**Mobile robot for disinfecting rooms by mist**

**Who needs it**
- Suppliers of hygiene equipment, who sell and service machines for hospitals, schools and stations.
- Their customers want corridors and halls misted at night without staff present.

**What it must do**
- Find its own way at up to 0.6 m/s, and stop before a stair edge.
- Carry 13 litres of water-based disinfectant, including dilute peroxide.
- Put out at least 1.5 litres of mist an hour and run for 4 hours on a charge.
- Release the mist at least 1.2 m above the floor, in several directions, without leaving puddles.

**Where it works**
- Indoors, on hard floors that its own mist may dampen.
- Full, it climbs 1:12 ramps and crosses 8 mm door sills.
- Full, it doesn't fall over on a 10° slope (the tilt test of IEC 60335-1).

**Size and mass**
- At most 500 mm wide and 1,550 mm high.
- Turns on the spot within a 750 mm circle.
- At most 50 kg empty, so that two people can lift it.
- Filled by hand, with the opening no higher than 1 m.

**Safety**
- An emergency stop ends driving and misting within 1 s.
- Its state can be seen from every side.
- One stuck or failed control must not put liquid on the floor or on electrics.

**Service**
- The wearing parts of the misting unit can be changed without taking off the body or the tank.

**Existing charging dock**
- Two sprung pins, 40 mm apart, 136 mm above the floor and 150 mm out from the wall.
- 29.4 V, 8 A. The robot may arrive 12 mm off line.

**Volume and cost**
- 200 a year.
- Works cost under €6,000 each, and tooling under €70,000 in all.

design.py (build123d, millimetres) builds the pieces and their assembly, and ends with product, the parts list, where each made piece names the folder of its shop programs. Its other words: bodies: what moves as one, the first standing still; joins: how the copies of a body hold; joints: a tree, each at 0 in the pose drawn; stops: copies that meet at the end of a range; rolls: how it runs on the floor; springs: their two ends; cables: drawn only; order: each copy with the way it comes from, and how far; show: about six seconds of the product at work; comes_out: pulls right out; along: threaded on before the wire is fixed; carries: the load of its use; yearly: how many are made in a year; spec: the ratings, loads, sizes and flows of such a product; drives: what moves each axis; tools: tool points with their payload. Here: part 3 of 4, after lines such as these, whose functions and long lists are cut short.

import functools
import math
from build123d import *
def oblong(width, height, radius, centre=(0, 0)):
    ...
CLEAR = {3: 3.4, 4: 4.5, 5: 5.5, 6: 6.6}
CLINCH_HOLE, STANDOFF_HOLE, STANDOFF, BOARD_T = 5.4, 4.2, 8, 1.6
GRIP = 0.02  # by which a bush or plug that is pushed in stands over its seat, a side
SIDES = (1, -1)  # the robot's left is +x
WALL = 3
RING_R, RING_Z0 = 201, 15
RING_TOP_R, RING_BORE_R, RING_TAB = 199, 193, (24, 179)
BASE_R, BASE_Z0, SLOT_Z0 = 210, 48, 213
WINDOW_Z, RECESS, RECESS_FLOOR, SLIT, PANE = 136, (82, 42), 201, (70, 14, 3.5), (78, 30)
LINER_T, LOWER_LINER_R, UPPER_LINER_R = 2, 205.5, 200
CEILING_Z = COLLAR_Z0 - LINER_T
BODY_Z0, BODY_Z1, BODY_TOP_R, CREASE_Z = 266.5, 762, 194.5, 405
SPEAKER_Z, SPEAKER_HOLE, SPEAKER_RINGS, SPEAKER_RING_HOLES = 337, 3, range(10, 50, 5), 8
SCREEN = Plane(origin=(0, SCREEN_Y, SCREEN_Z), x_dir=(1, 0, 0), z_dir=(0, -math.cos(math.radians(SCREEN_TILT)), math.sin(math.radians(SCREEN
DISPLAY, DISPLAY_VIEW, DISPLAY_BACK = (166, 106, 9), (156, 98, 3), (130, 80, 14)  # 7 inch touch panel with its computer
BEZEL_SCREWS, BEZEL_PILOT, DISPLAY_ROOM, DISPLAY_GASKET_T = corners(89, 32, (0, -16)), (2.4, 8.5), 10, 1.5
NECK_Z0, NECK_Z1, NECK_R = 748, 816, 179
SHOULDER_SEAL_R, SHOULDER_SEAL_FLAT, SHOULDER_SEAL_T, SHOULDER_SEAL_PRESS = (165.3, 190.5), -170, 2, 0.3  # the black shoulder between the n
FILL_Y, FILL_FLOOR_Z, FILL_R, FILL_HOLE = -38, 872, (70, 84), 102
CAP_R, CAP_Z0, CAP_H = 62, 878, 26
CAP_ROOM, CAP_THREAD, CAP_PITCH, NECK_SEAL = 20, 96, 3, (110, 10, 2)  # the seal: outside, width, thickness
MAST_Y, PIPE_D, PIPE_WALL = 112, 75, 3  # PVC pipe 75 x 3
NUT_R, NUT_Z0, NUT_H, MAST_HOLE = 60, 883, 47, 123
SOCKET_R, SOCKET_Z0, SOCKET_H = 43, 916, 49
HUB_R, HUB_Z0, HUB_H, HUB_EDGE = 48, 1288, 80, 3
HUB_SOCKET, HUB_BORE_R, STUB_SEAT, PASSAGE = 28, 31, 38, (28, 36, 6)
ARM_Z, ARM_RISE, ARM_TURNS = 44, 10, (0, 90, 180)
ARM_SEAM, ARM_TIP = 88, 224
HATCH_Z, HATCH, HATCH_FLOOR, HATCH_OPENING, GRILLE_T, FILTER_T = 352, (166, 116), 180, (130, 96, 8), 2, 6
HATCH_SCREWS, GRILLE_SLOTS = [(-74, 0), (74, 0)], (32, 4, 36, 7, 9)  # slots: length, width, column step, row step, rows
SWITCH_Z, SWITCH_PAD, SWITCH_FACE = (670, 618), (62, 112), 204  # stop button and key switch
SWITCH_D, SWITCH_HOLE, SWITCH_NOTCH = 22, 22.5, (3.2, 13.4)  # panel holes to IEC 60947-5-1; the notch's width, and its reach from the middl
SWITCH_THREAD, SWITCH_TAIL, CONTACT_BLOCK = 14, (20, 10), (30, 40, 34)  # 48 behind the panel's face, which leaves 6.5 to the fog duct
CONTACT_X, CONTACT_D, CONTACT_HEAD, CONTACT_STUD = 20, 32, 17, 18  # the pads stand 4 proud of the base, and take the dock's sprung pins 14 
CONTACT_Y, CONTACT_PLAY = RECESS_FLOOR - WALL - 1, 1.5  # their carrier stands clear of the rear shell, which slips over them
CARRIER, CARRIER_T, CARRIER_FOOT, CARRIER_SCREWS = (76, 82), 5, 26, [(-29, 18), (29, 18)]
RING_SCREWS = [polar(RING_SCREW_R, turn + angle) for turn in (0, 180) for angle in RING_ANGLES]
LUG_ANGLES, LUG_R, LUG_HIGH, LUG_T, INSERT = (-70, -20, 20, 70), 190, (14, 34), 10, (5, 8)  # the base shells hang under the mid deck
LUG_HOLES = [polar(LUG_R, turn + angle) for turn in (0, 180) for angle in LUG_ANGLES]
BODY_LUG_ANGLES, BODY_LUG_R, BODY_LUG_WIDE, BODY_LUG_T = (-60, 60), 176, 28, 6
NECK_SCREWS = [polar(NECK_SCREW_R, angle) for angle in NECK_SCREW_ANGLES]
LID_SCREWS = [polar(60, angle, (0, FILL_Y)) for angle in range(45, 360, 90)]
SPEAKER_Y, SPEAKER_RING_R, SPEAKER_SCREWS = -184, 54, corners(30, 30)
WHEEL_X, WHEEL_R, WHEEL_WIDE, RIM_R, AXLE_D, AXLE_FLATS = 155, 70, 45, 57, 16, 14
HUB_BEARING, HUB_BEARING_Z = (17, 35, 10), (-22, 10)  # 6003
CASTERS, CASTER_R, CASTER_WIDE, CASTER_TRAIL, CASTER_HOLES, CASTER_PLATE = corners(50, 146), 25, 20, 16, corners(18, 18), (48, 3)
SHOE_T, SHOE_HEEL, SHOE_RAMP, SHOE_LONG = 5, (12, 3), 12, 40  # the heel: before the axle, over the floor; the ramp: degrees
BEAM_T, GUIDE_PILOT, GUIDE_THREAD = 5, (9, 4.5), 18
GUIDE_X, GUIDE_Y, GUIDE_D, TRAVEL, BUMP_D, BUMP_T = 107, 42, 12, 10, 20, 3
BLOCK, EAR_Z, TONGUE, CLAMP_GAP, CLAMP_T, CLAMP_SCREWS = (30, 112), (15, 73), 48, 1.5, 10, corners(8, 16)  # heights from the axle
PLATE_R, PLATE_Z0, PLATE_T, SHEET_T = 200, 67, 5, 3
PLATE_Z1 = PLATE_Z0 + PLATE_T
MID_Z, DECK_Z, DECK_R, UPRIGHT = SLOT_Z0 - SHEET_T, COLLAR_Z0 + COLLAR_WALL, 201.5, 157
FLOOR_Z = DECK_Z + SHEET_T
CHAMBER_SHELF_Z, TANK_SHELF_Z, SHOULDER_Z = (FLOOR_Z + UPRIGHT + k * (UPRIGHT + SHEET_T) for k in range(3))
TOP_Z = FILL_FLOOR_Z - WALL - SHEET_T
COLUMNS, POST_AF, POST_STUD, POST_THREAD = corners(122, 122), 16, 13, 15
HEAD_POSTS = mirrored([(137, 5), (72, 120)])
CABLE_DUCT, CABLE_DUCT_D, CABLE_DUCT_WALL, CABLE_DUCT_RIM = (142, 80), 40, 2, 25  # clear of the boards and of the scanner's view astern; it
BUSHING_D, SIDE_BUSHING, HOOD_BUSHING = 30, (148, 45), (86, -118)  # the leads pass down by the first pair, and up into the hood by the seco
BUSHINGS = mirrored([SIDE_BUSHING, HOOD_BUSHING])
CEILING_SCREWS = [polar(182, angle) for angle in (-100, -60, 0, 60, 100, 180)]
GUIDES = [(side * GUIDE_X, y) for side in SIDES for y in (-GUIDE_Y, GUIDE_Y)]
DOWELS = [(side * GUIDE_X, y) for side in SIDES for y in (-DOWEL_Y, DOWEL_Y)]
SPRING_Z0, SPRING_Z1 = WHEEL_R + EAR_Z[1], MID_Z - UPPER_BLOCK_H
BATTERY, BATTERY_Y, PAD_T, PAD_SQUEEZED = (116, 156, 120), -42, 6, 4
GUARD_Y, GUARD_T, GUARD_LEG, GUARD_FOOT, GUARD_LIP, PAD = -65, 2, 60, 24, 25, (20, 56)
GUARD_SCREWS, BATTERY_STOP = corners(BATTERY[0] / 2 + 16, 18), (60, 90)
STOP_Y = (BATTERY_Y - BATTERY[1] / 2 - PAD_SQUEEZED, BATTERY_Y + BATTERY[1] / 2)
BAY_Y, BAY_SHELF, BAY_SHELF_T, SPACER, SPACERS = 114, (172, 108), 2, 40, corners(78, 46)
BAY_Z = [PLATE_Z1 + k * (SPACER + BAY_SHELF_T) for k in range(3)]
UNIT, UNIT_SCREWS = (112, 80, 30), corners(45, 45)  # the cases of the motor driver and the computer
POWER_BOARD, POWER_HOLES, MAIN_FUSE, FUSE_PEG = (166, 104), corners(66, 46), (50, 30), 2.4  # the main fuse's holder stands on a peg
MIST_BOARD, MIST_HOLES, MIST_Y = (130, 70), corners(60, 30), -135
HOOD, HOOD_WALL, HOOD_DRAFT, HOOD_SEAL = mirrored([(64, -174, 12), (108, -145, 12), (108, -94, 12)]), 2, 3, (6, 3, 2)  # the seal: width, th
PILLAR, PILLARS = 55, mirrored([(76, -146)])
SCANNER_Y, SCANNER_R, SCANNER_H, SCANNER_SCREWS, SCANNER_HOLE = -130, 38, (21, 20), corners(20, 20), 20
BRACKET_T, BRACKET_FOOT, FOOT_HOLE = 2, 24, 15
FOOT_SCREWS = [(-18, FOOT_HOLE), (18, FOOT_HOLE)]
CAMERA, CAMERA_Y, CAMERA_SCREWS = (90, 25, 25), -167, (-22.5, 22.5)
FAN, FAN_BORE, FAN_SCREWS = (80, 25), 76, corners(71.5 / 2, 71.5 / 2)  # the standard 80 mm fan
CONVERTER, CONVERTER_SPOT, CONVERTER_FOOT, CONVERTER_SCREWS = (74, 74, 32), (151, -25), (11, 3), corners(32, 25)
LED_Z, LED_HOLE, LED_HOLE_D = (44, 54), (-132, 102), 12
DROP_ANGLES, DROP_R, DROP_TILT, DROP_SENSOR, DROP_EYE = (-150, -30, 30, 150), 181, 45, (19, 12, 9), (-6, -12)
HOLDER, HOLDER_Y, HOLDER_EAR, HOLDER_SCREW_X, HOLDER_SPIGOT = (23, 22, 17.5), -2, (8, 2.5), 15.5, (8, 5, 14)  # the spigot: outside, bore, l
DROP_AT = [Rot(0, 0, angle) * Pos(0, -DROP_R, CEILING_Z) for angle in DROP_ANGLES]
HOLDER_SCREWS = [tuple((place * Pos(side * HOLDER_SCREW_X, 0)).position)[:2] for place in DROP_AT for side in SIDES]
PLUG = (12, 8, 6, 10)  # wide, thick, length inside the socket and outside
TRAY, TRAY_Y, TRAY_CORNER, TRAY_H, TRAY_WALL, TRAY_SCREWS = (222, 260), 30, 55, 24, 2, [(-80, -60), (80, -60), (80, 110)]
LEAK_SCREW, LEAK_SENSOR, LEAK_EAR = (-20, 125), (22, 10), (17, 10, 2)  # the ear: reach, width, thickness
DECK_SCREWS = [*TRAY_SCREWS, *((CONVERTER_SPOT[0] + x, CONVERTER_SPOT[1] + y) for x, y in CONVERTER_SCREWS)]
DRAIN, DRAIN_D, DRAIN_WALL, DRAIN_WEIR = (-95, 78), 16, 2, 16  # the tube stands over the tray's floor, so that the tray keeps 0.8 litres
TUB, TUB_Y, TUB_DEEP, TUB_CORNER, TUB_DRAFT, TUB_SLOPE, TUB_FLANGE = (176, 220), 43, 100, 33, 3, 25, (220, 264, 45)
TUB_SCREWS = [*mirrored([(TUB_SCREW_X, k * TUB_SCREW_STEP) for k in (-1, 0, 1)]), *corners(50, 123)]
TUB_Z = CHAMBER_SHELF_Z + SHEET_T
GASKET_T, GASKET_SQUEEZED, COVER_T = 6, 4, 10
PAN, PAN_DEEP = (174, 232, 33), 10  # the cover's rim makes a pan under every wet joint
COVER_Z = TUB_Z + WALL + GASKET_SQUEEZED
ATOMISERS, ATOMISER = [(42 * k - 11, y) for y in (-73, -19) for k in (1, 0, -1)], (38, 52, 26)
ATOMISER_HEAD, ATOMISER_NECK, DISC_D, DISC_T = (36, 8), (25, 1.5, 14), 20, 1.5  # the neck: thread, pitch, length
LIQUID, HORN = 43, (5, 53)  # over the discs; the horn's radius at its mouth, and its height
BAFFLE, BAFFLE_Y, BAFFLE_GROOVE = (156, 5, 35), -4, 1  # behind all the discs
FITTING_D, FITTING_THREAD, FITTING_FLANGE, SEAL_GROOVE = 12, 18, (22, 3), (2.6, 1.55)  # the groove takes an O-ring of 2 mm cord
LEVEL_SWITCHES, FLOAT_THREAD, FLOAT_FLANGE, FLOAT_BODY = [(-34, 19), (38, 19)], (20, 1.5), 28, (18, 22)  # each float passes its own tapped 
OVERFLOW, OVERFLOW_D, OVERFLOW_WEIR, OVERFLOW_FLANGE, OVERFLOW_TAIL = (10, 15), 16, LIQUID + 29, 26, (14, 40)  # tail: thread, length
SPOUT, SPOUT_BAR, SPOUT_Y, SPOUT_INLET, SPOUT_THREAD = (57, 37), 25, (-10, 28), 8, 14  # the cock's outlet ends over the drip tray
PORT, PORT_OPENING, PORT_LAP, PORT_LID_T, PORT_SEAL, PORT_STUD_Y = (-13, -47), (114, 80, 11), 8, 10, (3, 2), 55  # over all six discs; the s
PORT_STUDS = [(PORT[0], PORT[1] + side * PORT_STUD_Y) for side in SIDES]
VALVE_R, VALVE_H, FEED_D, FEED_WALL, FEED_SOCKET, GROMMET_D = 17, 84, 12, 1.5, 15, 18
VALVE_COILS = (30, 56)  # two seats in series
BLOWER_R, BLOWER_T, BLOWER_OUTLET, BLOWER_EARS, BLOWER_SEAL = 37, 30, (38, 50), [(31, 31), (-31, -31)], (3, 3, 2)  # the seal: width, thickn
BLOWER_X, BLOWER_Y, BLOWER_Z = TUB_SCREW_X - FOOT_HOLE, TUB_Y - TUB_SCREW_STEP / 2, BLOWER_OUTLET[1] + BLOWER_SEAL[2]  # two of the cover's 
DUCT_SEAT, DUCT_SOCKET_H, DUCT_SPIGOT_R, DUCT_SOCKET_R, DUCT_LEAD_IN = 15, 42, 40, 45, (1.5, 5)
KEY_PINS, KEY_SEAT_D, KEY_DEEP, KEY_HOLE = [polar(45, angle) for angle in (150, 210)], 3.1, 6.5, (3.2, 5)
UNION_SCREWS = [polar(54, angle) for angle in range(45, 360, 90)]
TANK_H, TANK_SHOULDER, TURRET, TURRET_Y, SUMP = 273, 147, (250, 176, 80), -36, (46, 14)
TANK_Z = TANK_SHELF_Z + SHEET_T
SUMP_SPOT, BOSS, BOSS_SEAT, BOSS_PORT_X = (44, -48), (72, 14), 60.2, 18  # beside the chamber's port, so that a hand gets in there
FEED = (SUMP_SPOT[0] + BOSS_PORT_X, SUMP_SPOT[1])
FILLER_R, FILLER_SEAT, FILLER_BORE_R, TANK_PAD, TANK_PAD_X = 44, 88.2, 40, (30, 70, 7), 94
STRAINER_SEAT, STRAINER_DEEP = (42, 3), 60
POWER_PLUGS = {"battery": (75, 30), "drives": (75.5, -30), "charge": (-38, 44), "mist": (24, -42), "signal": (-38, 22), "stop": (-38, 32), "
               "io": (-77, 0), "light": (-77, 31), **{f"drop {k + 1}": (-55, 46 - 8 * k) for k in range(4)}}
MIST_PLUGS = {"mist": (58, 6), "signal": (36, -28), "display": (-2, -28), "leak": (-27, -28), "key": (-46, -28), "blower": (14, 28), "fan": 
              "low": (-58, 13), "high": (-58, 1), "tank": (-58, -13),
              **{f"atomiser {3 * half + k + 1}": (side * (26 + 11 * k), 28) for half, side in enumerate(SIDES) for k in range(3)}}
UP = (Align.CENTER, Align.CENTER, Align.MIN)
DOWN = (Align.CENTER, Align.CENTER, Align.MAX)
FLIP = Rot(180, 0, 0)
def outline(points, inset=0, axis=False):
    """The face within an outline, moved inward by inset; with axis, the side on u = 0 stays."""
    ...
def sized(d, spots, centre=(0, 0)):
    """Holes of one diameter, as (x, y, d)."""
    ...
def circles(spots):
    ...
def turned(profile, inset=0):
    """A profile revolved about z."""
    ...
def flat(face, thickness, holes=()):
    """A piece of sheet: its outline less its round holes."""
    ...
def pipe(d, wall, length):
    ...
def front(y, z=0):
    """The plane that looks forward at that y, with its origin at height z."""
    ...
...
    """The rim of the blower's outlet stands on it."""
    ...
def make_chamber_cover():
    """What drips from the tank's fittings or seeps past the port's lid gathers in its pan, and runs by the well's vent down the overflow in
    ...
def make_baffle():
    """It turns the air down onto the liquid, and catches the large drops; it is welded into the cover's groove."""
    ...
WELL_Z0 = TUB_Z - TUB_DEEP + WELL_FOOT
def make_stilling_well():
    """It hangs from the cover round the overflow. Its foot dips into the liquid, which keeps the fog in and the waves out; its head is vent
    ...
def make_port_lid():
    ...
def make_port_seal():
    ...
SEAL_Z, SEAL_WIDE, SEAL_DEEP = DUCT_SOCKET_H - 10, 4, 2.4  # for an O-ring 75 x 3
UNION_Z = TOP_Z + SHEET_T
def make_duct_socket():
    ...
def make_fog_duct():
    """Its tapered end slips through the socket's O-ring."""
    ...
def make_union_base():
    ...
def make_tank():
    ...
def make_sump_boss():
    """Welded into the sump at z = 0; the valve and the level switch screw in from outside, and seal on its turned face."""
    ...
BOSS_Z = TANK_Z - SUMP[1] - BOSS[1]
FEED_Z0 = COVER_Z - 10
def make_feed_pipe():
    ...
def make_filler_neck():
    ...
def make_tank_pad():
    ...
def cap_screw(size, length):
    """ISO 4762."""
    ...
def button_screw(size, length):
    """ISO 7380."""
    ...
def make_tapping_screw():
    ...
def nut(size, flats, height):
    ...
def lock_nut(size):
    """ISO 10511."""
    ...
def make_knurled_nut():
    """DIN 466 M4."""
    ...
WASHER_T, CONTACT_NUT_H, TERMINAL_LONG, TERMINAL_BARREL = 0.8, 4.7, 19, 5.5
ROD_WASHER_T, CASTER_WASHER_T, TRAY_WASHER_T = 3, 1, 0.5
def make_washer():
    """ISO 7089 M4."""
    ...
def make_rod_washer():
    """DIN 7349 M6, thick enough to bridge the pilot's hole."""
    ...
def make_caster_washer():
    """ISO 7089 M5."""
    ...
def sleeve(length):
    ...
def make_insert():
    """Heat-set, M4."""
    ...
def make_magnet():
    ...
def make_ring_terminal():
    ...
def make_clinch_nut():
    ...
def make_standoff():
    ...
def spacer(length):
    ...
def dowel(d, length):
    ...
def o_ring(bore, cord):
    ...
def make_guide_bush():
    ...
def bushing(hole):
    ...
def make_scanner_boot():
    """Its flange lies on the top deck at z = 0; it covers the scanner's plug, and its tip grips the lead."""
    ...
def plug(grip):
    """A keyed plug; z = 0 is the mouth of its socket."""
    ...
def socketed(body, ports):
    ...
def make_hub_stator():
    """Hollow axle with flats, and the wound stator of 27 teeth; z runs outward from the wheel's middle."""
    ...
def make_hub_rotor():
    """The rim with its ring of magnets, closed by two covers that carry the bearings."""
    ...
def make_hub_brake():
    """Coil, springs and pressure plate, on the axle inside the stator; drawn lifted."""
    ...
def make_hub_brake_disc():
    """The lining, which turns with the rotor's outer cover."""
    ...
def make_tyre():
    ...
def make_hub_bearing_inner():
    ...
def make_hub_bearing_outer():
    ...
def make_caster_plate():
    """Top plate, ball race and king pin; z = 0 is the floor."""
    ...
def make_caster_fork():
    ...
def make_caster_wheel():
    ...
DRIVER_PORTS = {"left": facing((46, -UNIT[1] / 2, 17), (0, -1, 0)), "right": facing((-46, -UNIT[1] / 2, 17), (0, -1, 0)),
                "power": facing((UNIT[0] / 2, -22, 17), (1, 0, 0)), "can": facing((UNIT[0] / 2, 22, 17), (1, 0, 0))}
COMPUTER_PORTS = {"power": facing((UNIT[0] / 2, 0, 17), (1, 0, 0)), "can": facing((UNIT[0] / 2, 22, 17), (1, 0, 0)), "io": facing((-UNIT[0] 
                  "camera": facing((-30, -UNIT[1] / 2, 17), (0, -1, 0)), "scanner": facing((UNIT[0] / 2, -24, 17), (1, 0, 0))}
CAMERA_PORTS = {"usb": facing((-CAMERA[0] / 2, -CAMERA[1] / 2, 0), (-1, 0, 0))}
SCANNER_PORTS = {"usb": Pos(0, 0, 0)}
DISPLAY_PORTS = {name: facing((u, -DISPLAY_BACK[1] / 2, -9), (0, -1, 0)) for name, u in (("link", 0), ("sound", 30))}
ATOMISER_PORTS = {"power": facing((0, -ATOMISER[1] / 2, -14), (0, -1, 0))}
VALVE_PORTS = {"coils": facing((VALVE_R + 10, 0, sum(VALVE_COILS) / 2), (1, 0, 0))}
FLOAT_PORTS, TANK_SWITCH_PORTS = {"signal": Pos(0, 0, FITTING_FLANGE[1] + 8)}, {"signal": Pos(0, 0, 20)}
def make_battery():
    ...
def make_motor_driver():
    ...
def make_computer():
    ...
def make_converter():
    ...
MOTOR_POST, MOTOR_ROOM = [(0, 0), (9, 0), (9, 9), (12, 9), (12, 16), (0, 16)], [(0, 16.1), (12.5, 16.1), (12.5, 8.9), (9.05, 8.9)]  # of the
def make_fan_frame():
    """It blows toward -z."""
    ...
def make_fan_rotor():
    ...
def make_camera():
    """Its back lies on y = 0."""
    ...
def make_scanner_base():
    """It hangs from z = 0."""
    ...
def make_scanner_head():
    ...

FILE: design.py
def make_drop_sensor():
    """It looks along z."""
    with BuildPart() as p:
        Box(*DROP_SENSOR, align=DOWN)
        with GridLocations(8, 0, 2, 1):
            Cylinder(2.5, 0.5, align=DOWN, mode=Mode.SUBTRACT)
    return p.part


def make_led_strip():
    """It lies against the light ring's inner face."""
    slope = (RING_TOP_R - RING_R - 0.4) / (PLATE_Z0 - RING_Z0 + 10)
    low, high = (RING_TOP_R - WALL - 0.05 + slope * (z - PLATE_Z0) for z in LED_Z)
    return turned([(low - 2, LED_Z[0]), (low, LED_Z[0]), (high, LED_Z[1]), (high - 2, LED_Z[1])])


def make_display():
    with BuildPart() as p:
        add(flat(outline(oblong(*DISPLAY[:2], 3)), DISPLAY[2]))
        with BuildSketch():
            RectangleRounded(*DISPLAY_BACK[:2], 4)
        extrude(amount=-DISPLAY_BACK[2])
    return socketed(p.part, DISPLAY_PORTS)


def make_speaker():
    with BuildPart() as p:
        add(turned([(0, -30), (22, -30), (22, -16), (35, -2), (48, -2), (48, 0), (34, 0), (10, -9), (0, -6)]))
        with Locations(SPEAKER_SCREWS):
            Cylinder(CLEAR[3] / 2, 2, align=DOWN, mode=Mode.SUBTRACT)
    return p.part


def switch_head(profile):
    """A 22 mm head with that profile before the panel; its key lies in the panel's notch."""
    tail, end = SWITCH_TAIL[0] / 2, -SWITCH_THREAD - SWITCH_TAIL[1]
    with BuildPart() as p:
        add(turned([(0, end), (tail, end), (tail, -SWITCH_THREAD), (SWITCH_D / 2, -SWITCH_THREAD), (SWITCH_D / 2, 0), *profile]))
        with Locations((0, SWITCH_D / 2)):
            Box(3, 2.4, 2.5, align=DOWN)
    return p.part


def make_stop_button():
    return switch_head([(15, 0), (15, 6), (9, 6), (9, 11), (20, 11), (20, 20, 6), (0, 22)])


def make_key_switch():
    with BuildPart() as p:
        add(switch_head([(15, 0), (15, 3), (10, 8), (0, 8)]))
        Box(2, 8, 8, align=UP, mode=Mode.SUBTRACT)
    return p.part


def make_contact_block():
    """It latches on a head's tail at z = 0."""
    with BuildPart() as p:
        Box(*CONTACT_BLOCK, align=DOWN)
        Cylinder(SWITCH_TAIL[0] / 2 - GRIP, SWITCH_TAIL[1], align=DOWN, mode=Mode.SUBTRACT)
    return p.part


def make_atomiser():
    """Oscillator and heat sink; they hang under the head, on the dry side of the chamber's floor at z = 0."""
    wide, long, deep = ATOMISER
    with BuildPart() as p:
        with BuildSketch(Plane.XY.offset(-ATOMISER_HEAD[1])):
            RectangleRounded(wide, long, 3)
        extrude(amount=-deep)
        with Locations((0, 0, -ATOMISER_HEAD[1] - deep)):
            with GridLocations(6.5, 0, 4, 1):
                Box(4, long, 14, align=UP, mode=Mode.SUBTRACT)
    return socketed(p.part, ATOMISER_PORTS)


def make_atomiser_head():
    """One nut on its neck squeezes the O-ring all round; the disc's contacts lie in the floor of its bore."""
    (outside, thick), (d, _, long), (wide, deep) = ATOMISER_HEAD, ATOMISER_NECK, SEAL_GROOVE
    return turned([(0, -thick), (outside / 2, -thick), (outside / 2, 0), (d / 2 + wide, 0), (d / 2 + wide, -deep), (d / 2, -deep), (d / 2, long), (DISC_D / 2, long),
                   (DISC_D / 2, -DISC_T), (0, -DISC_T)])


def make_atomiser_horn():
    """A cartridge with the disc in its foot, plugged into the head and pulled out by hand. It narrows the fountain; the liquid enters above its collar."""
    (mouth, high), foot, seat = HORN, DISC_D / 2, ATOMISER_NECK[2]
    with BuildPart() as p:
        add(turned([(0, -DISC_T), (foot + GRIP, -DISC_T), (foot + GRIP, seat), (foot + 2, seat), (foot + 2, seat + 2), (foot, seat + 2), (mouth, high),
                    (mouth - 1.5, high), (foot - 1.5, seat + 2), (foot - 1.5, 0), (0, 0)]))
        with BuildSketch(front(0, seat + 7)):
            Circle(4)
        extrude(amount=foot, both=True, mode=Mode.SUBTRACT)
    return p.part


def sealing_flange(d, outside):
    """The part of a fitting's profile from its thread, round the O-ring's groove, to the top of its flange."""
    wide, deep = SEAL_GROOVE
    return [(d / 2, deep), (d / 2 + wide, deep), (d / 2 + wide, 0), (outside / 2, 0), (outside / 2, FITTING_FLANGE[1])]


FITTING_SEAT = sealing_flange(FITTING_D, FITTING_FLANGE[0])
FLOAT_REACH = {name: COVER_Z + COVER_T - (TUB_Z - TUB_DEEP + LIQUID + level) for name, level in (("low", -4), ("high", 4))}
FLOAT_STEM = {"low": 93, "high": 85}


def with_flats(profile, flats, bore=0):
    """A fitting with a hexagon for the spanner above its flange."""
    with BuildPart() as p:
        add(turned(profile))
        with BuildSketch(Plane.XY.offset(FITTING_FLANGE[1])):
            RegularPolygon(flats / 2, 6, major_radius=False)
            if bore:
                Circle(bore / 2, mode=Mode.SUBTRACT)
        extrude(amount=8)
    return p.part


def level_switch(name):
    """Its flange lies on z = 0, on the dry side; it is unplugged, unscrewed and drawn out upward, float and all."""
    (d, _), (across, long), reach, stem = FLOAT_THREAD, FLOAT_BODY, FLOAT_REACH[name], FLOAT_STEM[name]
    low, high = -reach - long / 2, -reach + long / 2
    return socketed(with_flats([(0, -stem), (4, -stem), (4, low), (across / 2, low, 3), (across / 2, high, 3), (4, high), (4, -COVER_T), (d / 2, -COVER_T),
                                *sealing_flange(d, FLOAT_FLANGE), (0, FITTING_FLANGE[1])], 22), FLOAT_PORTS)


def make_tank_level_switch():
    """Its flange lies on z = 0, on the dry side, and its prism stands in the liquid."""
    return socketed(with_flats([(0, -FITTING_THREAD - 8), (4.5, -FITTING_THREAD - 3.5), (4.5, -FITTING_THREAD), (FITTING_D / 2, -FITTING_THREAD), *FITTING_SEAT,
                                (8.4, FITTING_FLANGE[1]), (8.4, 20), (0, 20)], 17), TANK_SWITCH_PORTS)


def make_leak_sensor():
    """Its origin lies under its screw, whose washer keeps its face half a millimetre over the tray's floor."""
    (d, high), (reach, wide, thick) = LEAK_SENSOR, LEAK_EAR
    with BuildPart() as p:
        with BuildSketch():
            SlotCenterPoint((0, -reach / 2), (0, 0), wide)
            Circle(CLEAR[3] / 2, mode=Mode.SUBTRACT)
        extrude(amount=thick)
        with Locations((0, -reach)):
            Cylinder(d / 2, high, align=UP)
    return p.part


def make_drain_cock():
    """Drawn shut, with its thread down and its barb for a 10 mm hose up."""
    with BuildPart() as p:
        add(with_flats([(3.5, -10), (FITTING_D / 2, -10), *FITTING_SEAT, (9, FITTING_FLANGE[1]), (9, 26), (5, 26), (5.5, 38), (4.5, 42), (3.5, 42), (3.5, 22), (0, 22),
                        (0, 14), (3.5, 14)], 19, 7))
        with Locations(facing((0, -8, 18), (0, -1, 0))):
            Cylinder(4, 8, align=UP)
            with Locations((0, 0, 8)):
                Box(28, 6, 6, align=UP)
    return p.part


def make_feed_valve():
    """Drawn open, with its thread down; it hangs the other way up. Each coil lifts its own seat, and nothing opens them without power.
    Its body swivels on the inlet's stud: the hexagon is tightened, and the coils are then turned to the left, clear of the blower and the level switch."""
    socket = FEED_D / 2 - GRIP
    with BuildPart() as p:
        add(with_flats([(3, -FITTING_THREAD), (FITTING_D / 2, -FITTING_THREAD), *FITTING_SEAT, (9, FITTING_FLANGE[1]), (9, 14), (VALVE_R, 14), (VALVE_R, VALVE_H - 8, 2),
                        (10, VALVE_H - 8), (10, VALVE_H), (socket, VALVE_H), (socket, VALVE_H - FEED_SOCKET), (3, VALVE_H - FEED_SOCKET)], 19, 6))
        with Locations([(VALVE_R + 1, 0, z) for z in VALVE_COILS]):
            Box(18, 20, 20)
        with Locations((VALVE_R + 1, 0, sum(VALVE_COILS) / 2)):
            Box(18, 16, 12)
    return socketed(p.part, VALVE_PORTS)


def make_feed_grommet():
    """Its flange lies on the cover at z = 0; its funnel finds the pipe as the tank is lowered."""
    bore, seat = FEED_D / 2 - 0.2, GROMMET_D / 2 + 0.2
    return turned([(bore, -COVER_T), (seat, -COVER_T), (seat, 0), (seat + 3, 0), (seat + 3, 5), (seat + 1, 5), (bore, 0)])

def make_overflow():
    """A plain standpipe on the chamber's floor at z = 0."""
    (thread, tail), weir, bore = OVERFLOW_TAIL, OVERFLOW_WEIR - WALL, OVERFLOW_D / 2 - 2
    return turned([(bore, -tail), (bore + 1, -tail), (bore + 1, -thread), (OVERFLOW_D / 2, -thread), *sealing_flange(OVERFLOW_D, OVERFLOW_FLANGE),
                   (OVERFLOW_D / 2, FITTING_FLANGE[1]), (OVERFLOW_D / 2, weir), (bore, weir)])


def make_strainer():  # its rim lies in the filler neck at z = 0; the mesh in its windows is not drawn
    rim, top, foot = STRAINER_SEAT[0] - 0.3, FILLER_BORE_R - 1, FILLER_BORE_R - 7
    with BuildPart() as p:
        add(turned([(0, -STRAINER_DEEP), (foot, -STRAINER_DEEP), (top, 0), (rim, 0), (rim, 2), (top - 1.3, 2), (foot - 1.3, 1.5 - STRAINER_DEEP), (0, 1.5 - STRAINER_DEEP)]))
        with BuildSketch(Plane.XY.offset(5 - STRAINER_DEEP)):
            with PolarLocations(foot, 6):
                Rectangle(16, 26)
        extrude(amount=STRAINER_DEEP - 15, mode=Mode.SUBTRACT)
    return p.part


def make_blower_case():
    """Its inlet looks along +z, its outlet along -y."""
    wide, long = BLOWER_OUTLET
    with BuildPart() as p:
        with BuildSketch():
            Circle(BLOWER_R)
            with Locations((BLOWER_R - wide / 2, -long / 2)):
                Rectangle(wide, long)
        extrude(amount=BLOWER_T)
        with BuildSketch():
            SlotCenterPoint((0, 0), BLOWER_EARS[0], 11)
            add(circles(sized(CLEAR[4], BLOWER_EARS)), mode=Mode.SUBTRACT)
        extrude(amount=3)
        with BuildSketch(Plane.XY.offset(2)):
            Circle(BLOWER_R - 2)
            with Locations((BLOWER_R - wide / 2, -long / 2)):
                Rectangle(wide - 4, long)
        extrude(amount=BLOWER_T - 4, mode=Mode.SUBTRACT)
        with Locations((0, 0, BLOWER_T)):
            Cylinder(23, 2, align=DOWN, mode=Mode.SUBTRACT)
        add(turned(MOTOR_POST))
    return p.part


def make_blower_wheel():
    with BuildPart() as p:
        add(turned([(9.05, 3), (29, 3), (29, 4.5), (14, 4.5), (14, 18, 2), (0, 18), *MOTOR_ROOM]))
        with BuildSketch(Plane.XY.offset(4.5)):
            with PolarLocations(25.5, 20):
                Rectangle(6, 1, rotation=-25)
        extrude(amount=BLOWER_T - 8.5)
    return p.part


# ---- Places
def at(spots, z, centre=(0, 0), turn=Rot(0, 0, 0)):
    return [Pos(centre[0] + x, centre[1] + y, z) * turn for x, y in spots]


HALVES = [Rot(0, 0, 0), Rot(0, 0, 180)]  # front and rear, or left and right
WHEEL_AT = [half * Pos(WHEEL_X, 0, WHEEL_R) * Plane.YZ.location for half in HALVES]
CARRIER_AT = [Pos(side * GUIDE_X, 0, WHEEL_R) for side in SIDES]
CASTER_AXLE_AT = [facing((x, y + CASTER_TRAIL, CASTER_R), (math.copysign(1, -x), 0, 0)) for x, y in CASTERS]  # z points to the robot's middle
BATTERY_AT, DRIVER_AT, COMPUTER_AT = Pos(0, BATTERY_Y, PLATE_Z1), Pos(0, BAY_Y, BAY_Z[0]), Pos(0, BAY_Y, BAY_Z[1])
POWER_Z, MIST_Z = BAY_Z[2] - BAY_SHELF_T + STANDOFF, CHAMBER_SHELF_Z + STANDOFF
CAMERA_FOOT_AT, CAMERA_AT, SCANNER_AT = Pos(0, CAMERA_Y, PLATE_Z1) * HALVES[1], Pos(0, CAMERA_Y - BRACKET_T, WINDOW_Z), Pos(0, SCANNER_Y, DECK_Z)
PANE_AT = front(WALL - RECESS_FLOOR, WINDOW_Z).location
CONTACT_FOOT_AT = Pos(0, CONTACT_Y, PLATE_Z1) * HALVES[1]
CONTACT_AT = [HALVES[1] * front(-CONTACT_Y, WINDOW_Z).location * Pos(side * CONTACT_X, 0) for side in SIDES]
TERMINAL_AT = [place * Pos(0, 0, -CARRIER_T - CONTACT_NUT_H - WASHER_T) for place in CONTACT_AT]
HATCH_AT = HALVES[1] * front(-HATCH_FLOOR, HATCH_Z).location
SWITCH_AT = [HALVES[1] * front(-SWITCH_FACE, z).location for z in SWITCH_Z]
SPEAKER_AT = front(SPEAKER_Y, SPEAKER_Z).location
PANEL_BLOCK_AT = [half * Pos(0, LUG_T / 2) * Plane.XZ.location for half in HALVES]
BASE_LUG_AT = [Rot(0, 0, angle - 90) * block for block in PANEL_BLOCK_AT for angle in LUG_ANGLES]
GUARD_AT = [Pos(0, GUARD_Y, PLATE_Z1) * half for half in HALVES]
STOP_AT = [Pos(0, y, PLATE_Z1) * half for y, half in zip(STOP_Y, HALVES[::-1])]
PAD_AT = [*(guard * Pos(GUARD_INSIDE[0] - GUARD_LIP / 2, 0, GUARD_INSIDE[1] - PAD_T) for guard in GUARD_AT),
          front(STOP_Y[0] + PAD_T, PLATE_Z1 + BATTERY_STOP[1] / 2).location]
TUB_FLOOR_Z, PAN_Z, COVER_TOP, SUMP_Z = TUB_Z - TUB_DEEP, COVER_Z + COVER_T, COVER_Z + COVER_T + PAN_DEEP, TANK_Z - SUMP[1]
ATOMISER_AT = [Pos(x, TUB_Y + y, TUB_FLOOR_Z) * HALVES[k // 3] for k, (x, y) in enumerate(ATOMISERS)]
VALVE_AT, BLOWER_FOOT_AT = Pos(*FEED, BOSS_Z) * FLIP, Pos(BLOWER_X, BLOWER_Y, COVER_TOP) * Rot(0, 0, -90)
BLOWER_AT, FAN_AT = BLOWER_FOOT_AT * front(0, BLOWER_Z - PAN_DEEP).location, HATCH_AT * Pos(0, 0, -FILTER_T - FAN[1])
SPOUT_AT, OVERFLOW_AT, PORT_AT = (Pos(x, TUB_Y + y, z) for (x, y), z in ((SPOUT, TUB_FLOOR_Z), (OVERFLOW, TUB_FLOOR_Z + WALL), (PORT, PAN_Z)))
FLOAT_AT, LEAK_AT = at(LEVEL_SWITCHES, PAN_Z, (0, TUB_Y)), Pos(*LEAK_SCREW, FLOOR_Z + TRAY_WALL + TRAY_WASHER_T)
FITTING_AT = [Pos(SUMP_SPOT[0] - BOSS_PORT_X, SUMP_SPOT[1], BOSS_Z) * FLIP, SPOUT_AT * facing((0, SPOUT_Y[1], -SPOUT_BAR / 2), (0, 1, 0)), VALVE_AT]  # tank level, cock, valve
HOOD_TOP = TUB_Z + PILLAR + HOOD_WALL
SEAL_SUNK = SEAL_GROOVE[1] - 1  # the middle of an O-ring under the face that holds its groove
MAST = Pos(0, MAST_Y)
ARM_AT = [MAST * Pos(0, 0, HUB_Z0) * arm_plane(turn).location for turn in ARM_TURNS]
PORTS = {f"{copy} {name}": place * port for copy, place, ports in [
    ("Motor driver-1", DRIVER_AT, DRIVER_PORTS), ("Computer-1", COMPUTER_AT, COMPUTER_PORTS), ("Camera-1", CAMERA_AT, CAMERA_PORTS),
    ("Scanner base-1", SCANNER_AT, SCANNER_PORTS),
    ("Display-1", SCREEN.location, DISPLAY_PORTS), ("Feed valve-1", VALVE_AT, VALVE_PORTS), ("Tank level switch-1", FITTING_AT[0], TANK_SWITCH_PORTS),
    ("Low level switch-1", FLOAT_AT[0], FLOAT_PORTS), ("High level switch-1", FLOAT_AT[1], FLOAT_PORTS),
    *((f"Atomiser-{k}", place, ATOMISER_PORTS) for k, place in enumerate(ATOMISER_AT, 1))] for name, port in ports.items()}
CLINCH_AT = {  # each nut hangs under its sheet
    "Bay shelf-1": at(UNIT_SCREWS, BAY_Z[1] - BAY_SHELF_T, (0, BAY_Y), FLIP),
    "Chamber shelf-1": at(TUB_SCREWS, CHAMBER_SHELF_Z, (0, TUB_Y), FLIP) + at(PILLARS, CHAMBER_SHELF_Z, turn=FLIP),
    "Shoulder ring-1": at(SHOULDER_NUTS, SHOULDER_Z, turn=FLIP), "Top plate-1": at(LID_SCREWS, TOP_Z, turn=FLIP)}
BUSHING_AT = {"Mid deck-1": [Pos(*CABLE_DUCT, MID_Z) * FLIP], "Chamber shelf-1": at(BUSHINGS, TUB_Z)}
FRAME_SCREW_AT = [*at(GUIDES, PLATE_Z0 - ROD_WASHER_T, turn=FLIP), *at(COLUMNS, PLATE_Z0, turn=FLIP), *at(HEAD_POSTS, SHOULDER_Z, turn=FLIP), *at(COLUMNS, NECK_Z0),
                  *at(HEAD_POSTS, UNION_Z)]
BAY_SCREW_AT = [*(place for z in BAY_Z[:2] for place in at(UNIT_SCREWS, z + 2, (0, BAY_Y))), *at(SPACERS, BAY_Z[2], (0, BAY_Y)),
                *at(GUARD_SCREWS, PLATE_Z1 + GUARD_T, (0, GUARD_Y)),
                *(bracket * place for bracket in (CAMERA_FOOT_AT, *STOP_AT) for place in at(FOOT_SCREWS, BRACKET_T))]
DECK_SCREW_AT = [Pos(x, y, FLOOR_Z + grip) for (x, y), grip in zip(DECK_SCREWS, 3 * [TRAY_WALL + TRAY_WASHER_T] + 4 * [CONVERTER_FOOT[1]])]
COVER_SCREW_AT = [*at(TUB_SCREWS[:2], COVER_TOP + BRACKET_T, (0, TUB_Y)), *at(TUB_SCREWS[2:], COVER_TOP + WASHER_T, (0, TUB_Y))]
CASTER_SCREW_AT = [place for spot in CASTERS for place in at(CASTER_HOLES, PLATE_Z0 - CASTER_PLATE[1], spot, FLIP)]
RING_SCREW_AT = at(RING_SCREWS, PLATE_Z0 - WALL, turn=FLIP)
LOCK_NUT_AT = [*(FAN_AT * place for place in at(FAN_SCREWS, 0, turn=FLIP)), *(BLOWER_AT * place for place in at(BLOWER_EARS, -BRACKET_T, turn=FLIP))]
TAPPING_SCREW_AT = [*(SCREEN.location * place for place in at(BEZEL_SCREWS, -WALL, turn=FLIP)), *(SPEAKER_AT * place for place in at(SPEAKER_SCREWS, -2, turn=FLIP))]

if __name__ == "__main__":
    def copies(piece, places):
        return [place * piece for place in places]

    assembly = Compound(children=[
        Pos(0, 0, PLATE_Z0) * make_bottom_plate(),  # Bottom plate-1
        *copies(make_caster_plate(), at(CASTERS, 0)),  # Caster plate
        *copies(make_caster_fork(), at(CASTERS, 0)),  # Caster fork
        *copies(make_caster_wheel(), CASTER_AXLE_AT),  # Caster wheel
        *copies(make_sill_shoe(), [Pos(x + offset, y) * Plane.YZ.location for x, y in CASTERS for offset in (SHOE_X, -SHOE_X - SHOE_T)]),  # Sill shoe
        *copies(button_screw(5, 45), [axle * Pos(0, 0, SHOE_X + SHOE_T) for axle in CASTER_AXLE_AT]),  # Shoe screw
        *copies(lock_nut(5), [axle * Pos(0, 0, -SHOE_X - SHOE_T) * FLIP for axle in CASTER_AXLE_AT]),  # Shoe nut
        *copies(make_caster_washer(), CASTER_SCREW_AT),  # Caster washer
        *copies(button_screw(5, 8), [place * Pos(0, 0, CASTER_WASHER_T) for place in CASTER_SCREW_AT]),  # Caster screw
        *copies(make_hub_stator(), WHEEL_AT),  # Hub stator
        *copies(make_hub_rotor(), WHEEL_AT),  # Hub rotor
        *copies(make_hub_brake(), WHEEL_AT),  # Hub brake
        *copies(make_hub_brake_disc(), WHEEL_AT),  # Hub brake disc
        *copies(make_tyre(), WHEEL_AT),  # Tyre
        *copies(make_hub_bearing_inner(), [wheel * Pos(0, 0, z) for wheel in WHEEL_AT for z in HUB_BEARING_Z]),  # Hub bearing inner ring
        *copies(make_hub_bearing_outer(), [wheel * Pos(0, 0, z) for wheel in WHEEL_AT for z in HUB_BEARING_Z]),  # Hub bearing outer ring
        *copies(make_wheel_carrier(), CARRIER_AT),  # Wheel carrier
        *copies(make_guide_bush(), at(GUIDES, WHEEL_R + BUSH_Z)),  # Guide bush
        *copies(make_axle_clamp(), [Pos(side * GUIDE_X, 0, CLAMP_Z) for side in SIDES]),  # Axle clamp
        Pos(0, 0, CLAMP_Z - BEAM_T) * make_axle_beam(),  # Axle beam-1
        *copies(cap_screw(6, 30), [Pos(x, y, CLAMP_Z - BEAM_T) * FLIP for x, y, _ in BEAM_HOLES]),  # Clamp screw
        *copies(make_guide_rod(), at(GUIDES, PLATE_Z1)),  # Guide rod
        *copies(make_rod_washer(), at(GUIDES, PLATE_Z0 - ROD_WASHER_T)),  # Rod washer
        *copies(make_bump_washer(), [*at(GUIDES, PLATE_Z1), *at(GUIDES, SLEEVE_Z - BUMP_T)]),  # Bump washer
        *copies(make_stop_sleeve(), at(GUIDES, SLEEVE_Z)),  # Stop sleeve
        *copies(make_spring(), at(GUIDES, SPRING_Z0)),  # Spring
        *copies(make_upper_block(), [Pos(side * GUIDE_X, 0, SPRING_Z1) for side in SIDES]),  # Upper block
        *copies(cap_screw(6, 20), at(GUIDES, MID_Z - HEAD_ROOM[1])),  # Block screw
        *copies(dowel(6, 16), at(DOWELS, MID_Z - DOWEL_DEEP)),  # Block dowel
        *copies(cap_screw(6, 16), FRAME_SCREW_AT),  # Frame screw
        CAMERA_FOOT_AT * make_camera_bracket(),  # Camera bracket-1
        CAMERA_AT * make_camera(),  # Camera-1
        *copies(button_screw(3, 6), [facing((x, CAMERA_Y, WINDOW_Z), (0, 1, 0)) for x in CAMERA_SCREWS]),  # Camera screw
        BATTERY_AT * make_battery(),  # Battery-1
        *copies(make_battery_guard(), GUARD_AT),  # Battery guard
        *copies(make_battery_stop(), STOP_AT),  # Battery stop
        *copies(make_battery_pad(), PAD_AT),  # Battery pad
        DRIVER_AT * make_motor_driver(),  # Motor driver-1
        COMPUTER_AT * make_computer(),  # Computer-1
        *copies(spacer(SPACER), [place for z in BAY_Z[:2] for place in at(SPACERS, z, (0, BAY_Y))]),  # Spacer
        *copies(make_bay_shelf(), [Pos(0, BAY_Y, z - BAY_SHELF_T) for z in BAY_Z[1:]]),  # Bay shelf
        *copies(button_screw(4, 6), BAY_SCREW_AT),  # Bay screw
        *copies(make_standoff(), [*at(POWER_HOLES, POWER_Z - STANDOFF, (0, BAY_Y)), *at(MIST_HOLES, MIST_Z - STANDOFF, (0, MIST_Y))]),  # Standoff
        Pos(0, BAY_Y, POWER_Z) * make_power_board(),  # Power board-1
        Pos(0, MIST_Y, MIST_Z) * make_mist_board(),  # Mist board-1
        *copies(button_screw(3, 6), [*at(POWER_HOLES, POWER_Z + BOARD_T, (0, BAY_Y)), *at(MIST_HOLES, MIST_Z + BOARD_T, (0, MIST_Y))]),  # Board screw
        *copies(spacer(PILLAR), at(PILLARS, TUB_Z)),  # Hood pillar
        Pos(0, 0, TUB_Z) * make_hood_seal(),  # Hood seal-1
        Pos(0, 0, HOOD_TOP - HOOD_H) * make_board_hood(),  # Board hood-1
        *copies(make_washer(), at(PILLARS, HOOD_TOP)),  # Hood washer
        *copies(button_screw(4, 10), at(PILLARS, HOOD_TOP + WASHER_T)),  # Hood screw
        *copies(plug(GRIP), PORTS.values()),  # Plug
        *copies(make_base_post(), at(COLUMNS, PLATE_Z1)),  # Base post
        Pos(0, 0, MID_Z) * make_mid_deck(),  # Mid deck-1
        *copies(make_clinch_nut(), [place for places in CLINCH_AT.values() for place in places]),  # Clinch nut
        *copies(bushing(BUSHING_D), [place for places in BUSHING_AT.values() for place in places]),  # Bushing
        Pos(*LED_HOLE, PLATE_Z1) * bushing(LED_HOLE_D),  # Small bushing-1
        Pos(0, 0, MID_Z + SHEET_T) * make_lower_liner(),  # Lower liner-1
        *copies(button_screw(4, 12), at(LUG_HOLES, SLOT_Z0 + LINER_T)),  # Liner screw
        Pos(*CABLE_DUCT, SLOT_Z0) * make_cable_duct(),  # Cable duct-1
        *copies(make_slot_post(), at(COLUMNS, MID_Z + SHEET_T)),  # Slot post
        Pos(0, 0, DECK_Z) * make_top_deck(),  # Top deck-1
        Pos(0, 0, FLOOR_Z) * make_deck_kerb(),  # Deck kerb-1
        make_collar(),  # Collar-1
        Pos(0, 0, CEILING_Z) * make_upper_liner(),  # Upper liner-1
        *copies(button_screw(3, 10), at(CEILING_SCREWS, CEILING_Z, turn=FLIP)),  # Ceiling screw
        *copies(make_sensor_holder(), DROP_AT),  # Sensor holder
        *copies(make_drop_sensor(), [holder * EYE.location for holder in DROP_AT]),  # Drop sensor
        *copies(button_screw(3, 12), at(HOLDER_SCREWS, CEILING_Z - HOLDER_EAR[1], turn=FLIP)),  # Holder screw
        SCANNER_AT * make_scanner_base(),  # Scanner base-1
        SCANNER_AT * make_scanner_head(),  # Scanner head-1
        *copies(cap_screw(3, 8), at(SCANNER_SCREWS, FLOOR_Z, (0, SCANNER_Y))),  # Scanner screw
        Pos(0, SCANNER_Y, FLOOR_Z) * make_scanner_boot(),  # Scanner boot-1
        *copies(make_upright(), [place for z in (FLOOR_Z, TUB_Z, TANK_Z) for place in at(COLUMNS, z)]),  # Upright
        Pos(0, 0, FLOOR_Z) * make_drip_tray(),  # Drip tray-1
        Pos(*DRAIN, DRAIN_Z0) * make_drain_tube(),  # Drain tube-1
        *copies(pipe(7, 1.9, TRAY_WASHER_T), at([*TRAY_SCREWS, LEAK_SCREW], FLOOR_Z + TRAY_WALL)),  # Tray washer
        LEAK_AT * make_leak_sensor(),  # Leak sensor-1
        LEAK_AT * Pos(0, 0, LEAK_EAR[2]) * button_screw(3, 8),  # Leak sensor screw-1
        Pos(*CONVERTER_SPOT, FLOOR_Z) * make_converter(),  # Converter-1
        FAN_AT * make_fan_frame(),  # Fan frame-1
        FAN_AT * make_fan_rotor(),  # Fan rotor-1
        *copies(sleeve(FILTER_T), [FAN_AT * place for place in at(FAN_SCREWS, FAN[1])]),  # Fan spacer
        *copies(button_screw(4, 40), [HATCH_AT * place for place in at(FAN_SCREWS, GRILLE_T)]),  # Fan screw
        *copies(button_screw(3, 6), DECK_SCREW_AT),  # Deck screw
        Pos(0, 0, CHAMBER_SHELF_Z) * make_chamber_shelf(),  # Chamber shelf-1
        Pos(0, TUB_Y, TUB_Z) * make_fog_chamber(),  # Fog chamber-1
        *copies(make_atomiser(), ATOMISER_AT),  # Atomiser
        *copies(make_atomiser_head(), ATOMISER_AT),  # Atomiser head
        *copies(o_ring(ATOMISER_NECK[0], 2), [place * Pos(0, 0, -SEAL_SUNK) for place in ATOMISER_AT]),  # Atomiser seal
        *copies(make_atomiser_horn(), ATOMISER_AT),  # Atomiser horn
        *copies(nut(ATOMISER_NECK[0], 32, 8), [place * Pos(0, 0, WALL) for place in ATOMISER_AT]),  # Atomiser nut
        SPOUT_AT * make_drain_spout(),  # Drain spout-1
        OVERFLOW_AT * make_overflow(),  # Overflow-1
        OVERFLOW_AT * Pos(0, 0, SEAL_SUNK) * o_ring(OVERFLOW_D, 2),  # Overflow seal-1
        OVERFLOW_AT * Pos(0, 0, -WALL) * FLIP * nut(OVERFLOW_D, 24, 6),  # Overflow nut-1
        Pos(0, TUB_Y, TUB_Z + WALL) * make_chamber_gasket(),  # Chamber gasket-1
        Pos(0, TUB_Y, COVER_Z) * make_chamber_cover(),  # Chamber cover-1
        front(TUB_Y + BAFFLE_Y + BAFFLE[1], COVER_Z).location * make_baffle(),  # Baffle-1
        Pos(OVERFLOW[0], TUB_Y + OVERFLOW[1], WELL_Z0) * make_stilling_well(),  # Stilling well-1
        MAST * Pos(0, 0, COVER_Z) * make_duct_socket(),  # Duct socket-1
        *copies(o_ring(PIPE_D, 3), [MAST * Pos(0, 0, COVER_Z + SEAL_Z), MAST * Pos(0, 0, SOCKET_Z0 - SEAL_DEEP + 1.5)]),  # Duct seal
        PORT_AT * Pos(0, 0, PORT_SEAL[1] - PORT_SEAL[0]) * make_port_seal(),  # Port seal-1
        PORT_AT * Pos(0, 0, PORT_SEAL[1]) * make_port_lid(),  # Port lid-1
        *copies(button_screw(4, 30), at(PORT_STUDS, COVER_Z, (0, TUB_Y), FLIP)),  # Port stud
        *copies(make_knurled_nut(), at(PORT_STUDS, PAN_Z + PORT_SEAL[1] + PORT_LID_T, (0, TUB_Y))),  # Port nut
        *copies(sleeve(COVER_TOP - TUB_Z), at(TUB_SCREWS, TUB_Z, (0, TUB_Y))),  # Sleeve
        *copies(make_washer(), at(TUB_SCREWS[2:], COVER_TOP, (0, TUB_Y))),  # Cover washer
        *copies(cap_screw(4, 35), COVER_SCREW_AT),  # Cover screw
        FLOAT_AT[0] * level_switch("low"),  # Low level switch-1
        FLOAT_AT[1] * level_switch("high"),  # High level switch-1
        *copies(o_ring(FLOAT_THREAD[0], 2), [place * Pos(0, 0, SEAL_SUNK) for place in FLOAT_AT]),  # Float seal
        FITTING_AT[0] * make_tank_level_switch(),  # Tank level switch-1
        FITTING_AT[1] * make_drain_cock(),  # Drain cock-1
        *copies(o_ring(FITTING_D, 2), [place * Pos(0, 0, SEAL_SUNK) for place in FITTING_AT]),  # Fitting seal
        VALVE_AT * make_feed_valve(),  # Feed valve-1
        Pos(*FEED, FEED_Z0) * make_feed_pipe(),  # Feed pipe-1
        Pos(*FEED, PAN_Z) * make_feed_grommet(),  # Feed grommet-1
        Pos(0, TUB_Y, PAN_Z) * make_blower_seal(),  # Blower seal-1
        BLOWER_FOOT_AT * make_blower_bracket(),  # Blower bracket-1
        BLOWER_AT * make_blower_case(),  # Blower case-1
        BLOWER_AT * make_blower_wheel(),  # Blower wheel-1
        *copies(cap_screw(4, 12), [BLOWER_AT * place for place in at(BLOWER_EARS, 3)]),  # Blower screw
        *copies(lock_nut(4), LOCK_NUT_AT),  # Lock nut
        Pos(0, 0, TANK_SHELF_Z) * make_tank_shelf(),  # Tank shelf-1
        Pos(0, 0, TANK_Z) * make_tank(),  # Tank-1
        Pos(*SUMP_SPOT, SUMP_Z) * make_sump_boss(),  # Sump boss-1
        Pos(0, FILL_Y, TANK_Z + TANK_H) * make_filler_neck(),  # Filler neck-1
        Pos(0, FILL_Y, CAP_Z0 + CAP_ROOM - STRAINER_SEAT[1]) * make_strainer(),  # Strainer-1
        Pos(0, 0, SHOULDER_Z) * make_shoulder_ring(),  # Shoulder ring-1
        *copies(make_head_post(), at(HEAD_POSTS, NECK_Z0)),  # Head post
        make_base_shell(),  # Base shell-1

        HALVES[1] * make_rear_base_shell(),  # Rear base shell-1
        *copies(make_base_lug(), BASE_LUG_AT),  # Base lug
        *copies(make_insert(), at(LUG_HOLES, MID_Z)),  # Lug insert
        PANE_AT * FLIP * make_window(),  # Window-1
        CONTACT_FOOT_AT * make_contact_carrier(),  # Contact carrier-1
        *copies(button_screw(4, 10), [CONTACT_FOOT_AT * place for place in at(CARRIER_SCREWS, CARRIER_T)]),  # Carrier screw
        *copies(make_charging_contact(), CONTACT_AT),  # Charging contact
        *copies(make_ring_terminal(), TERMINAL_AT),  # Ring terminal
        *copies(nut(5, 8, CONTACT_NUT_H), [place * Pos(0, 0, z) for z in (WASHER_T, -CONTACT_NUT_H) for place in TERMINAL_AT]),  # Contact nut
        make_light_ring(),  # Light ring-1
        make_led_strip(),  # LED strip-1
        *copies(make_washer(), RING_SCREW_AT),  # Ring washer
        *copies(button_screw(4, 8), [place * Pos(0, 0, WASHER_T) for place in RING_SCREW_AT]),  # Ring screw
        make_body_front(),  # Body front-1
        HALVES[1] * make_body_rear(),  # Body rear-1
        *copies(make_body_lug(), [half * Rot(0, 0, angle) * Pos(0, 0, NECK_Z0) for half in HALVES for angle in BODY_LUG_ANGLES]),  # Body lug
        SCREEN.location * make_display(),  # Display-1
        SCREEN.location * Pos(0, 0, DISPLAY_ROOM - DISPLAY_GASKET_T) * make_display_gasket(),  # Display gasket-1
        SCREEN.location * make_screen_housing(),  # Screen housing-1
        *copies(make_tapping_screw(), TAPPING_SCREW_AT),  # Tapping screw
        SPEAKER_AT * make_speaker_ring(),  # Speaker ring-1
        SPEAKER_AT * make_speaker(),  # Speaker-1
        SWITCH_AT[0] * make_stop_button(),  # Stop button-1
        SWITCH_AT[1] * make_key_switch(),  # Key switch-1
        *copies(nut(SWITCH_D, 27, 4), [place * Pos(0, 0, -WALL) * FLIP for place in SWITCH_AT]),  # Switch nut
        *copies(make_contact_block(), [place * Pos(0, 0, -SWITCH_THREAD) for place in SWITCH_AT]),  # Contact block
        *copies(make_nut_block(), [HATCH_AT * place for place in at(HATCH_SCREWS, -WALL, turn=FLIP)]),  # Nut block
        HATCH_AT * make_grille(),  # Grille-1
        HATCH_AT * FLIP * make_filter(),  # Filter-1
        *copies(button_screw(4, 14), [HATCH_AT * place for place in at(HATCH_SCREWS, GRILLE_T)]),  # Grille screw
        *copies(make_side_panel(), HALVES),  # Side panel
        *copies(make_panel_hook(), PANEL_BLOCK_AT),  # Panel hook
        *copies(make_panel_lug(), PANEL_BLOCK_AT),  # Panel lug
        *copies(make_magnet(), at(MAGNETS, SHOULDER_Z) + at(MAGNETS, NECK_Z0)),  # Magnet
        *copies(button_screw(4, 12), at(SHOULDER_NUTS[len(NECK_SCREWS):], NECK_Z0 + BODY_LUG_T)),  # Shell screw
        make_neck_ring(),  # Neck ring-1
        Pos(0, 0, BODY_Z1 - SHOULDER_SEAL_PRESS) * make_shoulder_seal(),  # Shoulder seal-1
        *copies(button_screw(4, 10), [*at(NECK_SCREWS, NECK_Z0 + WALL), *at(LID_SCREWS, FILL_FLOOR_Z + WASHER_T)]),  # Head screw
        Pos(0, 0, TOP_Z) * make_top_plate(),  # Top plate-1
        *copies(make_tank_pad(), [Pos(side * TANK_PAD_X, TURRET_Y, TOP_Z - TANK_PAD[2]) for side in SIDES]),  # Tank pad
        MAST * Pos(0, 0, UNION_Z) * make_union_base(),  # Union base-1
        *copies(cap_screw(4, 12), at(UNION_SCREWS, TOP_Z, (0, MAST_Y), FLIP)),  # Union screw
        *copies(dowel(3, 10), at(KEY_PINS, SOCKET_Z0 - KEY_DEEP, (0, MAST_Y))),  # Key pin
        MAST * Pos(0, 0, COVER_Z + DUCT_SEAT) * make_fog_duct(),  # Fog duct-1
        make_lid(),  # Lid-1
        make_mast_seal(),  # Mast seal-1
        Pos(0, FILL_Y, FILL_FLOOR_Z) * make_neck_seal(),  # Neck seal-1
        *copies(make_washer(), at(LID_SCREWS, FILL_FLOOR_Z)),  # Lid washer
        Pos(0, FILL_Y, CAP_Z0) * make_cap(),  # Cap-1
        MAST * Pos(0, 0, SOCKET_Z0) * make_mast_socket(),  # Mast socket-1
        MAST * Pos(0, 0, NUT_Z0) * make_union_nut(),  # Union nut-1
        MAST * Pos(0, 0, MAST_Z0) * make_mast(),  # Mast-1
        MAST * Pos(0, 0, HUB_Z0) * make_hub(),  # Hub-1
        *copies(make_arm_stub(), [arm * Pos(0, 0, STUB_SEAT) for arm in ARM_AT]),  # Arm stub
        *copies(make_arm(), [arm * Pos(0, 0, ARM_SEAM) for arm in ARM_AT]),  # Arm
    ])


# ---- The product
def named(piece, first, last=None):
    return [f"{piece}-{k}" for k in range(first, (last or first) + 1)]


def made(name, material, finish, **more):
    return {name: {"folder": name.lower().replace(" ", "_"), "material": material, "finish": finish, **more}}


def bought(name, what, material=None, finish=None, grams=None, threads=None, **more):
    facts = {"material": material, "finish": finish, "grams": grams, "threads": threads, **more}
    return {name: {"bought": what, **{key: value for key, value in facts.items() if value}}}


def thread(male, d, pitch, start, end):
    """From one point to another, or from one height on the piece's axis to another."""
    start, end = ([0, 0, v] if isinstance(v, (int, float)) else list(v) for v in (start, end))
    return {"male": male, "d": d, "pitch": pitch, "from": start, "to": end}


def post_threads(kind, stud):
    length = POST_LENGTHS[kind]
    return [thread(False, 6, 1, length, length - POST_THREAD), thread(True, 6, 1, -2, -POST_STUD) if stud else thread(False, 6, 1, 0, POST_THREAD)]


def put(names, way=None, travel=30, **more):
    step = {"put": [names] if isinstance(names, str) else names, **more}
    return {**step, "from": list(way), "travel": travel} if way else step


def group(name, steps, way=None, travel=30, **more):
    """Built aside, then put in."""
    return [{"group": name, "steps": steps}, put("@" + name, way, travel, **more)]


def numbers(places, piece):
    """The copies of a piece on each of the sheets that carry it."""
    names = iter(named(piece, 1, sum(map(len, places.values()))))
    return {sheet: [next(names) for _ in spots] for sheet, spots in places.items()}


def lead(d, *spots, finish="black rubber", bend=6):
    """A cable through the spots, bent round each at a radius of up to so many diameters."""
    spots = [Vector(spot) for spot in spots]
    ways = [(b - a).normalized() for a, b in zip(spots, spots[1:])]
    reach = [0, *(math.tan(math.radians(a.get_angle(b)) / 2) for a, b in zip(ways, ways[1:])), 0]
    room = [(b - a).length / max(p + q, 1e-6) for a, b, p, q in zip(spots, spots[1:], reach, reach[1:])]
    points = [(spots[0], ways[0])]
    for k in range(1, len(spots) - 1):
        back = min(bend * d, room[k - 1], room[k]) * reach[k]
        points += [(spots[k] - ways[k - 1] * back, ways[k - 1]), (spots[k] + ways[k] * back, ways[k])]
    points.append((spots[-1], ways[-1]))
    points = [a for a, b in zip(points, points[1:]) if (a[0] - b[0]).length > 1] + points[-1:]
    return {"d": d, "finish": finish, "through": [["frame", [round(v, 1) for v in spot], [round(v, 3) for v in way]] for spot, way in points]}


def port(name, out):
    """The back of a plug, and a spot that far out from it."""
    return [(PORTS[name] * Pos(0, 0, PLUG[3] + more)).position for more in (0, out)]


def header(spot, board_y, board_z, z, way=(0, 0, 1)):
    """A spot at height z over an upright connector on a board, and the connector's mouth."""
    return [(spot[0], board_y + spot[1], z), (spot[0], board_y + spot[1], board_z + BOARD_T + 10)]


def on_power(name, z):
    return header(POWER_PLUGS[name], BAY_Y, POWER_Z, z)


def on_mist(name, z):
    return header(MIST_PLUGS[name], MIST_Y, MIST_Z, z)


def edge_plug(name, way, out):
    """A spot that far out from a lying connector on the power board's edge, and its mouth."""
    mouth = Vector(POWER_PLUGS[name][0], BAY_Y + POWER_PLUGS[name][1], POWER_Z + BOARD_T + 4) + Vector(way) * 9
    return [mouth + Vector(way) * out, mouth]


def motor_lead(side, name):
    """From the hollow axle; its bow takes up the wheel's travel."""
    end = port(f"Motor driver-1 {name}", 0)[0]
    return {"d": 6, "finish": "black rubber", "through": [["axle", [side * (GUIDE_X - BLOCK[0] / 2), 0, WHEEL_R], [-side, 0, 0]],
                                                          ["frame", [side * 67, 25, 79], [0, 1, 0.35]], ["frame", list(end), [0, 1, 0]]]}


def battery_lead(lane, finish):
    """One of the pack's own two leads, which share a plug."""
    x, y, z = BATTERY[0] / 2 - 12, STOP_Y[1], PLATE_Z1 + 80 + lane
    return lead(4, (x, y, z), (x, y + 14, z), (x + 34, y + 14, z + 30), (103, 86, z + 30), *(spot + Vector(0, lane) for spot in edge_plug("battery", (1, 0, 0), 21 + lane)),
                finish=finish, bend=4)


# A lead's way into the hood: the side, its place in that bushing, and the heights at which it runs under the shelf and over the board
HOOD_LANES = {
    "mist": (1, (4, 8), 395, 472), "signal": (1, (3, -7), 355, 476), "display": (1, (-4, -7), 390, 478),
    "atomiser 1": (1, (0, 0), 360, 468), "atomiser 2": (1, (2, 3), 365, 466), "atomiser 3": (1, (-1, -3), 365, 456),
    "blower": (1, (7, 3), 410, 476), "valve": (1, (7, -3), 385, 480), "tank": (1, (-10, 2), 395, 454), "high": (1, (-3, 1), 375, 466),
    "atomiser 4": (-1, (-1, 10), 380, 476), "atomiser 5": (-1, (-10, -2), 410, 458), "atomiser 6": (-1, (-2, -1), 390, 454),
    "fan": (-1, (6, -7), 375, 458), "low": (-1, (9, 1), 360, 454), "leak": (-1, (8, -3), 350, 466), "key": (-1, (-6, 3), 395, 478),
}
# Its way down through the shelf: the side, its place in that bushing, and the height at which it comes
SHELF_LANES = {
    "blower": (1, (9, 0), 548), "valve": (1, (0, -1), 517), "tank": (1, (-7, -3), 505), "high": (1, (-4, 2), 480), "stop": (1, (3, 7), 474),
    "low": (-1, (5, 7), 480), "key": (-1, (-5, -2), 474),
}
DUCT_LANES = {"mist": (-1, -8), "signal": (7, -6), "scanner": (-9, 4), "stop": (6, 7), "drop 1": (-4, 8), "drop 2": (-6, -2), "drop 3": (-7, -5), "drop 4": (-1, -3)}
BAY_LANES = {"mist": 192, "signal": 195, "stop": 195, "drop 1": 201, "drop 2": 203, "drop 3": 204, "drop 4": 200}  # heights between the power board and the mid deck
